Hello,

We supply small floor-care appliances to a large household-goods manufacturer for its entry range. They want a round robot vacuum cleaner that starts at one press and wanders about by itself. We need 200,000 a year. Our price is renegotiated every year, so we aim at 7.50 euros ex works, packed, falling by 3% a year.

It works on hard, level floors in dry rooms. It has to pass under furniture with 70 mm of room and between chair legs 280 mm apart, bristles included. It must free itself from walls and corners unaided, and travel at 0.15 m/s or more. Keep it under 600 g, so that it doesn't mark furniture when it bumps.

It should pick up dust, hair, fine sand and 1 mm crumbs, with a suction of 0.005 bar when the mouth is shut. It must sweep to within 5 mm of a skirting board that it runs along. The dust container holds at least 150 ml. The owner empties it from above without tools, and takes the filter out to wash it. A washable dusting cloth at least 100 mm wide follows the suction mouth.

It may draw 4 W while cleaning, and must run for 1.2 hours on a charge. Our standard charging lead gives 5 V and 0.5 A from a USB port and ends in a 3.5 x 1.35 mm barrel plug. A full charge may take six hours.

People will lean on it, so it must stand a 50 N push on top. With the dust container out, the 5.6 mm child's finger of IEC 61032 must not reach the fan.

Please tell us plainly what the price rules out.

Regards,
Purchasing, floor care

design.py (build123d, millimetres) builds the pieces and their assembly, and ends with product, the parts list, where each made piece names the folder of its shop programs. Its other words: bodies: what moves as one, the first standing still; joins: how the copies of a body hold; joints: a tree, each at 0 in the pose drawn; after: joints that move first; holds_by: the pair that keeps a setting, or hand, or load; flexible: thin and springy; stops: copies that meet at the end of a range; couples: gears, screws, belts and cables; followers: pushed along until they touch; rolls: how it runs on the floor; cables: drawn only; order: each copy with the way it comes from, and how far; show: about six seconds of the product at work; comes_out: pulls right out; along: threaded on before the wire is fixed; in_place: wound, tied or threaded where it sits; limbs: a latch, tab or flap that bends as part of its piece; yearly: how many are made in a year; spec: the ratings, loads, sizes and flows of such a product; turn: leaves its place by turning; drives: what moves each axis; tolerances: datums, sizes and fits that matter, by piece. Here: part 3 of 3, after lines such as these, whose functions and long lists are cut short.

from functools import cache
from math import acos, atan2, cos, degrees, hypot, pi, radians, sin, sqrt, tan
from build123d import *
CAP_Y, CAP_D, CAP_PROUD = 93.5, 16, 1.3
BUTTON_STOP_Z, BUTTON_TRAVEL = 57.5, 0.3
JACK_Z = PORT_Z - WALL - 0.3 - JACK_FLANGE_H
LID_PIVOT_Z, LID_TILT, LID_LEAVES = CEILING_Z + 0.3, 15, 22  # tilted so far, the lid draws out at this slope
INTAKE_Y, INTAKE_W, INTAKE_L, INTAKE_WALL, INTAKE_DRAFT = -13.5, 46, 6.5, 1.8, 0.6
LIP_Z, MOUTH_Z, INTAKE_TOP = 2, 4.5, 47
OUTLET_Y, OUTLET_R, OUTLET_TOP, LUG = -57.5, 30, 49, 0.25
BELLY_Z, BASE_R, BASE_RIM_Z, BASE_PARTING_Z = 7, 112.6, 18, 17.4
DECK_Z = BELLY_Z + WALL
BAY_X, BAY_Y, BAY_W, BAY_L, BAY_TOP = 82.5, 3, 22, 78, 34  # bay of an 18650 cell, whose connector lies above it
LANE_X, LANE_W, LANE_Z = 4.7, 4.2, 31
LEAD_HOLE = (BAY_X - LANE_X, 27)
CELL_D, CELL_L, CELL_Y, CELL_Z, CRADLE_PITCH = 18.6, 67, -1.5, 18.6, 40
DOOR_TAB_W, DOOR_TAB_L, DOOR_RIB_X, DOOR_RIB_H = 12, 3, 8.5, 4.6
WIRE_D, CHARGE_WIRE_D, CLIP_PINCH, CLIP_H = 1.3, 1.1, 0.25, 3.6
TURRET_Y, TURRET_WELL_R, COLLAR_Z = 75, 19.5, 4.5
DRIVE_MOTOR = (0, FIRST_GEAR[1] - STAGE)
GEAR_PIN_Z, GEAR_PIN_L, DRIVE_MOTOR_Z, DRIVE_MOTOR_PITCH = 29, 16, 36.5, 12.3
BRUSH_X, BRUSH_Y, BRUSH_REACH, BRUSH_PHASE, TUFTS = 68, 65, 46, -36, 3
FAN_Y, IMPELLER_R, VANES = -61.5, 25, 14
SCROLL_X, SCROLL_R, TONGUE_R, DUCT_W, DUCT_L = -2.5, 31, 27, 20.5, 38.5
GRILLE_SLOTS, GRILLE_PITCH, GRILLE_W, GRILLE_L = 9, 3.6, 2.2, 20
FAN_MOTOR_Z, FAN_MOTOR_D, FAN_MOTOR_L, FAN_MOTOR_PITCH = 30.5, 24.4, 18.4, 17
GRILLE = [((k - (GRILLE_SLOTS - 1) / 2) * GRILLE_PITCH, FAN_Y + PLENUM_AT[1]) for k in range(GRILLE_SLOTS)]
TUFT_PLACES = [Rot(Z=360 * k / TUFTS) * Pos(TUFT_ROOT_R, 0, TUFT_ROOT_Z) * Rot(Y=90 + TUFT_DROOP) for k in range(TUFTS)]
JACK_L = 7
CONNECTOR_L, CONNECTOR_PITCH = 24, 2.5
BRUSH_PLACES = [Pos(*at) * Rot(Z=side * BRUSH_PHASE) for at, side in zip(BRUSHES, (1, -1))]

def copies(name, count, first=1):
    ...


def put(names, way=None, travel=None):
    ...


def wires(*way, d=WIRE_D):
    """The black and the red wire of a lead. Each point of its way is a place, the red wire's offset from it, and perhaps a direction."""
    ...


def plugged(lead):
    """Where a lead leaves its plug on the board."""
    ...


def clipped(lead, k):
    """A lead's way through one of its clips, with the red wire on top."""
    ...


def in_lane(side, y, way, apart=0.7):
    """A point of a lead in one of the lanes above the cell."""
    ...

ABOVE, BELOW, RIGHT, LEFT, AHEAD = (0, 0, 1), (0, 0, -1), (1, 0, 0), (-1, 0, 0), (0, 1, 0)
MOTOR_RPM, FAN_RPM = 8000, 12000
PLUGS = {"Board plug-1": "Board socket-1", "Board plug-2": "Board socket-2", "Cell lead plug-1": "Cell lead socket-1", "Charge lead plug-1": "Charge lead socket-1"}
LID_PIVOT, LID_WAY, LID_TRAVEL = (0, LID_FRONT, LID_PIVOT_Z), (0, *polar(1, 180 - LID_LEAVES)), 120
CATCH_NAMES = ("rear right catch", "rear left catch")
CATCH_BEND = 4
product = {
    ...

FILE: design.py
    # Rails: 3.7 V from the cell, 1.1 A running, through the cell lead (XH) and a resettable fuse of 1.5 A; 5 V, 0.5 A from the charging socket, through the charge lead (ZH),
    # a fuse of 0.75 A and a diode against reversed polarity, to the charger.
    # Drive motor (0.4 A) and fan motor (0.7 A): each on its own lead (PH), both switched by one MOSFET over a shunt. The controller ramps them up, pulses the MOSFET to hold them to 3.7 V, and stops them at the start
    # button, after a second of stall (over 1.55 A at 3.7 V; a stalled drive makes 2 A), on a flat cell, and while the charging lead is live.
    # There is no brake, encoder or sensor, and no wire passes through a joint. All wiring lies on the base, cut to length and clipped far below the belts; the shell carries none.
    "cables": [
        *wires(plugged("fan"), ((-45, 25, 45), (0, 0.8, 0)), ((-45, 21, 24), (0, 0.8, 0)), ((-43, 13, 12.5), (0.6, 0.3, 0.5)), *clipped("fan", 0), *clipped("fan", 1),
               ((-37, -48, 10.5), (0.8, 0, 0)), ((-24, -59, 10.5), (0.3, 0.8, 0)), ((-9.2, FAN_Y, FAN_MOTOR_Z - FAN_MOTOR_L - 1.5), (0, 4, 0), RIGHT)),
        *wires(plugged("drive"), ((-45, 35, 45), (0, 0.8, 0)), ((-44, 31, 24), (0, 0.8, 0)), ((-35, 27, 12), (0, 0.6, 0.5)), *clipped("drive", 0),
               ((-9, 24.5, 11.5), (0, 1.5, 0)), ((0, TURRET_Y + DRIVE_MOTOR[1] - 10, DRIVE_MOTOR_Z - 23), (-4, 0, 0), AHEAD)),
        *wires(plugged("charge"), ((44, 36, 45), (0, -0.7, 0)), ((44, 37, 23), (-0.5, -0.5, 0)), ((42.5, 42, 12.5), (-0.6, 0, 0.3)), *clipped("charge", 0), *clipped("charge", 1),
               ((32, 92, 16), (0, 0, 0.7)), ((17, 103, 28), (0, 0, 0.8)), ((5, 106, 33), (0, 0, 1)), ((0, 100.5, 33.8), (0, 0, 1.2), (0, -1, 0)), ((0, CAP_Y, JACK_Z - JACK_L - 6), (0, 2, 0), ABOVE), d=CHARGE_WIRE_D),
        # The cell lead doubles back in the bay, so that its connector can be drawn out and mated in the open.
        *wires(plugged("cell"), ((55, 30, 50), (0, -0.8, 0)), ((68, 36, 44), (0, -0.8, 0)), ((77, 33, 39), (-0.6, -0.5, 0)), ((*LEAD_HOLE, BAY_TOP), (-0.7, 0, 0)), in_lane(-1, 19.5, -1), in_lane(-1, -26, -1),
               ((BAY_X, -26 - LANE_X, LANE_Z), (0, -0.7, 0), RIGHT), in_lane(1, -26, 1), in_lane(1, CELL_Y - CONNECTOR_L / 2, 1, CONNECTOR_PITCH / 2)),
        *wires(in_lane(1, CELL_Y + CONNECTOR_L / 2, 1, CONNECTOR_PITCH / 2), in_lane(1, 22, 1), ((BAY_X + 3, 33, LANE_Z), (0.7, 0, 0), AHEAD), ((BAY_X + 1.5, 39, CELL_Z + 6.2), (0.7, 0, 0), BELOW),
               ((BAY_X, CELL_Y + CELL_L / 2, CELL_Z), (1, 0, 0), (0, -1, 0))),
    ],
    "order": [
        {"group": "shaft", "steps": [put("Vertical shaft-1"), put("Bevel gear-1", BELOW, 10)]},
        {"group": "right wheel", "steps": [put("Drive wheel-1"), put("Tyre-1", RIGHT, 10)]},
        {"group": "left wheel", "steps": [put("Drive wheel-2"), put("Tyre-2", LEFT, 10)]},
        {"group": "axle", "steps": [put("Drive axle-1"), put("Bevel gear-2", RIGHT, 18), put("@right wheel", RIGHT, 12), put("@left wheel", LEFT, 12)]},
        {"group": "drive unit", "steps": [
            put("Gearbox plate-1"), put(["Drive motor-1", "Drive rotor-1"], BELOW, 30), put(copies("Motor screw, nylon patch", 2), ABOVE, 12), put("Motor pinion-1", ABOVE, 10), put(copies("Gear pin", 2), ABOVE, 20),
            put("Turret body-1", BELOW, 25), put("@shaft", BELOW, 50), put("Output gear-1", ABOVE, 25), put("Cluster gear-2", ABOVE, 25), put("Cluster gear-1", ABOVE, 22),
            put("Gearbox cover-1", ABOVE, 28), put(copies("Gearbox screw", 2), ABOVE, 30), put("Drive pulley-1", ABOVE, 12), put("Idler pulley-1", ABOVE, 12), put("Idler pin-1", ABOVE, 16),
            put("@axle", BELOW, 16), put("Turret cover-1", BELOW, 16), put(copies("Turret screw", 2), BELOW, 20)]},
        {"group": "blower", "steps": [put("Blower casing-1"), put(["Fan motor-1", "Fan rotor-1"], BELOW, 25), put(copies("Motor screw, nylon patch", 2, 3), ABOVE, 12), put("Impeller-1", ABOVE, 18)]},
        *[{"group": f"rear wheel {k}", "steps": [put(f"Rear wheel-{k}"), put(f"Wheel pin-{k}", RIGHT, 25)]} for k in (1, 2)],
        *[{"group": f"brush {k}", "steps": [put(f"Brush hub-{k}"), *[put(f"Tuft-{(k - 1) * TUFTS + n + 1}", Plane(BRUSH_PLACES[k - 1] * hole).z_dir, 10) for n, hole in enumerate(TUFT_PLACES)]]} for k in (1, 2)],
        {"group": "board", "steps": [put("Board-1"), put(["Switch-1", "Switch plunger-1"], ABOVE, 8), put(list(PLUGS.values()), ABOVE, 8)]},
        {"group": "filter", "steps": [put("Filter frame-1"), put("Filter cloth-1", ABOVE, 5)]},
        {"group": "dust box", "steps": [put("Dust box-1"), put("@filter", ABOVE, 18), put("Dust box cover-1", ABOVE, 12)]},
        put("Base-1"), put("@drive unit", ABOVE, 55), put(copies("Mounting screw", 3), ABOVE, 35), put(copies("Brush spindle", 2), ABOVE, 52),
        {"put": ["Long belt-1"], "in_place": "opened"}, {"put": ["Short belt-1"], "in_place": "opened"},  # endless belts, stretched over their pulleys
        put("@blower", ABOVE, 45), put("Blower cover-1", ABOVE, 35), put(copies("Blower screw", 4), ABOVE, 40), put("Fan seal-1", ABOVE, 16),
        put("@rear wheel 1", BELOW, 28), put("@rear wheel 2", BELOW, 28),
        put("Charging socket-1", ABOVE, 22), put("@board", ABOVE, 12), put(list(PLUGS)[:2], LEFT, 10), put(list(PLUGS)[2:], RIGHT, 10), put("Start button-1", ABOVE, 10),
        put("Shell-1", ABOVE, 62), put(copies("Shell screw", 6), BELOW, 55), put(copies("Board screw", 2), BELOW, 58),
        put("Cell connector-1", BELOW, 35), put("Cell-1", BELOW, 30),
        {"put": ["Battery door-1"], "turn": {"at": [BAY_X, BAY_Y + BAY_L / 2, DECK_Z], "axis": [1, 0, 0], "angle": 6}, "path": [[0, -DOOR_TAB_L - 0.3, 0], [0, 0, -15]]}, put("Door screw-1", BELOW, 18),
        put("@dust box", ABOVE, 40), {"put": ["Lid-1"], "turn": {"at": list(LID_PIVOT), "axis": list(LEFT), "angle": LID_TILT}, "path": [[8 * c for c in LID_WAY], [0, 0, 10]]}, put("Port cap-1", ABOVE, 8),
        put("Hook tape-1", BELOW, 10), put("Mop pad-1", BELOW, 10), put("@brush 1", BELOW, 20), put("@brush 2", BELOW, 20),
    ],
    # The filter's detent is only as deep as the mould can strip, so its two diameters keep to the middle of their bands.
    "tolerances": {
        "Dust box": {"features": [{"at": [SCROLL_X, OUTLET_Y + OUTLET_R, OUTLET_TOP - 3], "size": [-0.2, 0.2]}]},
        "Filter frame": {"features": [{"at": [0, OUTLET_R + 0.03, OUTLET_TOP - 2], "size": [-0.2, 0.2]}]},
    },
    "show": [
        {"move": {"button": BUTTON_TRAVEL}, "seconds": 0.3},
        {"move": {"button": 0, "impeller": 720}, "seconds": 0.3},
        {"move": {"drive wheels": 1440, "impeller": 7200}, "seconds": 2.2, "steady": True},
        {"move": {"turret": 360, "impeller": 10800}, "seconds": 1},
        {"move": {"drive wheels": 2160, "impeller": 14400}, "seconds": 1.1, "steady": True},
        {"move": {"lid.turn": LID_TILT, **{name: CATCH_BEND for name in CATCH_NAMES}}, "seconds": 0.3},
        {"move": {"lid.slide": LID_TRAVEL}, "seconds": 0.5},
        {"move": {"dust box": 45}, "seconds": 0.6},
    ],
    "spec": {"size": [None, None, 63], "grams": 520, "volts": 3.7, "watts": 4, "run_hours": 1.2, "rpm": FAN_RPM,
             "flows": [{"of": "air", "bar": 0.005, "in": [0, INTAKE_Y, MOUTH_Z + 1], "out": [*GRILLE[GRILLE_SLOTS // 2], BELLY_Z + 0.8], "bore": 2}]},
}
